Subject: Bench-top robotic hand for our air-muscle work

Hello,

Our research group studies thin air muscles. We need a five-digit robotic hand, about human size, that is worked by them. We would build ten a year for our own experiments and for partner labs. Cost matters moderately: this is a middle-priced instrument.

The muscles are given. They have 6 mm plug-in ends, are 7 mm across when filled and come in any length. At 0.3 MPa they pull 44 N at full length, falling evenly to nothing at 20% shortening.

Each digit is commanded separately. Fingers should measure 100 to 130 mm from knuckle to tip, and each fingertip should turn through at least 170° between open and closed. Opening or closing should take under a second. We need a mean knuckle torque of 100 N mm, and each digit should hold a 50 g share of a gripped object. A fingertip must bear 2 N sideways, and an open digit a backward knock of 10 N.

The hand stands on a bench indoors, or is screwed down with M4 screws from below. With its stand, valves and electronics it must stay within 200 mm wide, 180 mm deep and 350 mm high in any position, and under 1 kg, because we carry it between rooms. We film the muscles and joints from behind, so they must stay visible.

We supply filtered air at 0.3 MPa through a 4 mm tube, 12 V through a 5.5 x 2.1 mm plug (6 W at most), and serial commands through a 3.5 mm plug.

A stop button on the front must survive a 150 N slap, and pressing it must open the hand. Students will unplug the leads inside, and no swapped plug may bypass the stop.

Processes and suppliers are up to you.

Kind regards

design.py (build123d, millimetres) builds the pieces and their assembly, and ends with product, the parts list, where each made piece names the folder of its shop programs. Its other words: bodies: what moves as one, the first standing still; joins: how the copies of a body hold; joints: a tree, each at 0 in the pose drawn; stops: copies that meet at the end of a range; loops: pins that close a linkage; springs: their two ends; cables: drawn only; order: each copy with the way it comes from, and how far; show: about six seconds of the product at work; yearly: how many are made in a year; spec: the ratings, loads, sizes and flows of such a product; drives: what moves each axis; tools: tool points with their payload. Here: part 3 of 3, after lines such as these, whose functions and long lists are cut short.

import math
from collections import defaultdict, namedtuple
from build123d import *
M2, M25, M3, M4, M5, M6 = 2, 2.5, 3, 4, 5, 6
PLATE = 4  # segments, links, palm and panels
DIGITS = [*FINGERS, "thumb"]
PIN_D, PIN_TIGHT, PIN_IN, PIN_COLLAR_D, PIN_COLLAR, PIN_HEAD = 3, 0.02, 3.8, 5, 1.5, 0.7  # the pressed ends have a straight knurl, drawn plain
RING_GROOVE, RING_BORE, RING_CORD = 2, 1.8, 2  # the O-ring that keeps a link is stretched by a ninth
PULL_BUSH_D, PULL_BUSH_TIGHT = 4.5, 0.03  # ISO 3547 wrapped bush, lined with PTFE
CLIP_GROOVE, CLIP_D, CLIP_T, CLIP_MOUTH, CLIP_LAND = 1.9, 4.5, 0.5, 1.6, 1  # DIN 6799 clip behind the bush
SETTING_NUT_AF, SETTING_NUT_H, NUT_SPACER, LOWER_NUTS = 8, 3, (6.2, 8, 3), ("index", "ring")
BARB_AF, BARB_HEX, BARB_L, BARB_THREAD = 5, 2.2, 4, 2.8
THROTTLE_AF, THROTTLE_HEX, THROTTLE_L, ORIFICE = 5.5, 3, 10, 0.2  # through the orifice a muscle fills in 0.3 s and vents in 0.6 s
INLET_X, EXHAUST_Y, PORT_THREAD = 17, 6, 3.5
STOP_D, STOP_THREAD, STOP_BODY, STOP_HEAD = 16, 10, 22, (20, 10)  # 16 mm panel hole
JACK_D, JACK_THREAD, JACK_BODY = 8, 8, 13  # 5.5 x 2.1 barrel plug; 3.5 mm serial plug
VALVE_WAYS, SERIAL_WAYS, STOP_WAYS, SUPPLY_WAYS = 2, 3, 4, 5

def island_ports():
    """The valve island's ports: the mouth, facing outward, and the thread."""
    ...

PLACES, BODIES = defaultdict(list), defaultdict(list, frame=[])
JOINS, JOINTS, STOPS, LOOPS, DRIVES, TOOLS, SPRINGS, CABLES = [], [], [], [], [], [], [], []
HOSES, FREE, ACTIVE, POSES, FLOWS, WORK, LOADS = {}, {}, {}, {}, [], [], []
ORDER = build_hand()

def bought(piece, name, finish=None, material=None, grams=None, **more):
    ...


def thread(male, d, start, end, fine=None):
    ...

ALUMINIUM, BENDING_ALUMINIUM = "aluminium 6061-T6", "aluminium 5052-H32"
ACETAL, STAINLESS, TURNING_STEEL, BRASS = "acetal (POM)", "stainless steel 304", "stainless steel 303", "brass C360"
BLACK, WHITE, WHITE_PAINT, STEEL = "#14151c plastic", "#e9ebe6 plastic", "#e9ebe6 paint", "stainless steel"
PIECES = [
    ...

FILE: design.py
    bought("Swivel elbow", "swivel barb elbow M3 for 2 mm tube, with gasket", "nickel", BRASS, 1.1, threads=[thread(True, M3, (0, 0, 0), (0, 0, -BARB_THREAD))]),
    bought("Throttle", f"push-in fitting M3 for 2 mm tube, with a {ORIFICE} mm orifice and sealant", "nickel", BRASS, 1.2, threads=[thread(True, M3, (0, 0, 0), (0, 0, -BARB_THREAD))]),
    bought("Valve island", "valve island, five 3/2 normally closed solenoid valves 12 V 1 W", "aluminium", ALUMINIUM, 95,
           threads=[thread(False, d, mouth.position, (mouth * Pos(0, 0, -PORT_THREAD - 1)).position) for mouth, d in island_ports()]),
    bought("Air inlet", "push-in fitting M5 for 4 mm tube", "nickel", BRASS, 3.5, threads=[thread(True, M5, (0, 0, 0), (0, 0, -PORT_THREAD))]),
    bought("Silencer", "sintered exhaust silencer M5", "brass", BRASS, 2.5, threads=[thread(True, M5, (0, 0, 0), (0, 0, -PORT_THREAD))]),
    bought("Stop button", "latching stop button 16 mm, 1 NC, 24 V 1 A, closed body with a lead", "red plastic", "PA6", 9, threads=[thread(True, STOP_D, (0, 0, 0), (0, 0, -STOP_THREAD), 1)]),
    bought("Stop nut", "panel nut M16x1", "nickel", BRASS, 2, threads=[thread(False, STOP_D, (0, 0, 0), (0, 0, 2.5), 1)]),
    bought("Supply jack", "JACK 5.5x2.1"),
    bought("Serial jack", "3.5 mm stereo panel socket, M8x1", "nickel", BRASS, 3, threads=[thread(True, JACK_D, (0, 0, 0), (0, 0, -JACK_THREAD), 1)]),
    bought("Jack nut", "ISO4035 M8x1", STEEL),
    *[bought(f"Plug {n}-way", f"cable plug JST PHR-{n} with crimp contacts", WHITE, "PA6", 0.1) for n in (VALVE_WAYS, SERIAL_WAYS, STOP_WAYS, SUPPLY_WAYS)],
    bought("Bearing outer ring", "flanged ball bearing F683ZZ 3x7x3", STEEL, "bearing steel 100Cr6", 0.4),
    bought("Bearing inner ring", "flanged ball bearing F683ZZ 3x7x3", STEEL, "bearing steel 100Cr6", 0.15),
    bought("Shim", "shim washer 3x4x0.2", STEEL, STAINLESS, 0.01),
    bought("Pull bush", f"ISO 3547 wrapped plain bush {PIN_D}x{PULL_BUSH_D}x{PLATE}, bronze lined with PTFE", STEEL, "phosphor bronze", 0.3),
    bought("Pull clip", f"DIN6799 {CLIP_GROOVE}", STEEL),
    bought("O-ring", f"ORING {RING_BORE}x{RING_CORD}"), bought("Foot", "FOOT 10x3"),
    bought("Grommet", "rubber grommet for 2 mm tube, 5 mm hole, 4 mm panel", "black rubber", "rubber NBR", 0.1),
    bought("Board spacer", "nylon spacer 3.2x6x4", WHITE, "PA6", 0.1),
    bought("Nut spacer", "spacer sleeve {}x{}x{}".format(*NUT_SPACER), "nickel", BRASS, 0.5),
    *[bought(f"Cap screw M3x{n}", f"ISO4762 M3x{n}", STEEL) for n in (8, 12, 20)],
    *[bought(f"Low head screw M3x{n}", f"DIN 7984 low head cap screw M3x{n}", STEEL, STAINLESS, 1, threads=[thread(True, M3, (0, 0, 0), (0, 0, -n))]) for n in (14, 16)],
    *[bought(f"Button screw M3x{n}", f"ISO7380 M3x{n}", STEEL) for n in (6, 8, 10, 12)],
    bought("Wafer screw M3x12", "ultra-low head screw M3x12, head 6 x 0.8", STEEL, STAINLESS, 0.7, threads=[thread(True, M3, (0, 0, 0), (0, 0, -12))]),
    bought("Pan screw M2x6", "ISO7045 M2x6", STEEL), bought("Pan screw M2.5x8", "ISO7045 M2.5x8", STEEL),
    *[bought(f"Countersunk screw M2x{n}", f"cross-recess countersunk screw M2x{n}", STEEL, STAINLESS, 0.3, threads=[thread(True, M2, (0, 0, -1.24), (0, 0, -n))]) for n in (8, 10, 12)],
    bought("Countersunk screw M2.5x8", "ISO10642 M2.5x8", STEEL),
    *[bought(f"Washer M{d}", f"ISO7089 M{d}", STEEL) for d in (M2, M3)], *[bought(f"Lock nut M{d}", f"ISO10511 M{d}", STEEL) for d in (M2, M3)],
    bought("Nut M2", "ISO4032 M2", STEEL),
    bought("Thin nut M6", "small-pattern thin nut M6, 8 across flats", "nickel", BRASS, 0.7, threads=[thread(False, M6, (0, 0, 0), (0, 0, SETTING_NUT_H))]),
]
move = lambda pose, digits, seconds: {"move": {joint: value for d in digits for joint, value in POSES[d, pose].items()}, "seconds": seconds}

product = {
    "name": "Air-muscle linkage hand",
    "yearly": 10,
    "pieces": {name: piece for entry in PIECES for name, piece in entry.items()},
    "bodies": dict(BODIES),
    "joins": JOINS,
    "joints": JOINTS,
    "stops": STOPS,
    "loops": LOOPS,
    "springs": SPRINGS,
    "drives": DRIVES,
    "tools": TOOLS,
    # 12 V, 1 A from a plug-in adapter: supply jack, red and black lead, J1, fuse F1.
    # Valve rail, 12 V, 0.42 A: from F1 through J2, the red pair and the stop button. Pressed, it drops all valves; the muscles vent and the hand opens.
    # Valves of index, middle, ring, little and thumb, 83 mA each: transistors Q1 to Q5 with their flyback diodes, J4 to J8, a red and black lead each.
    # Logic rail, 5 V, 20 mA from a 78L05: the ATtiny84, which takes commands by J3, the three-core lead and the serial jack, and senses the valve rail.
    # Air, filtered, 0.3 MPa from a regulator and relief valve outside: inlet, valve, throttle, one clear tube to each muscle's socket; exhaust by the silencer.
    "cables": CABLES,
    "order": ORDER,
    # A valve fills or vents its muscle, and the throttle sets the pace: a digit closes until it meets its work or its stop.
    "show": [move("open", DIGITS, 0.7), *[move("closed", [d], 0.45) for d in ("little", "ring", "middle", "index", "thumb")],
             move("open", DIGITS, 0.7), move("closed", DIGITS, 0.5), move("open", DIGITS, 0.7), move("grip", DIGITS, 0.9)],
    "spec": {"grams": 790,
             "volts": 12, "watts": 6, "flows": FLOWS, "work": WORK, "loads": LOADS},
}
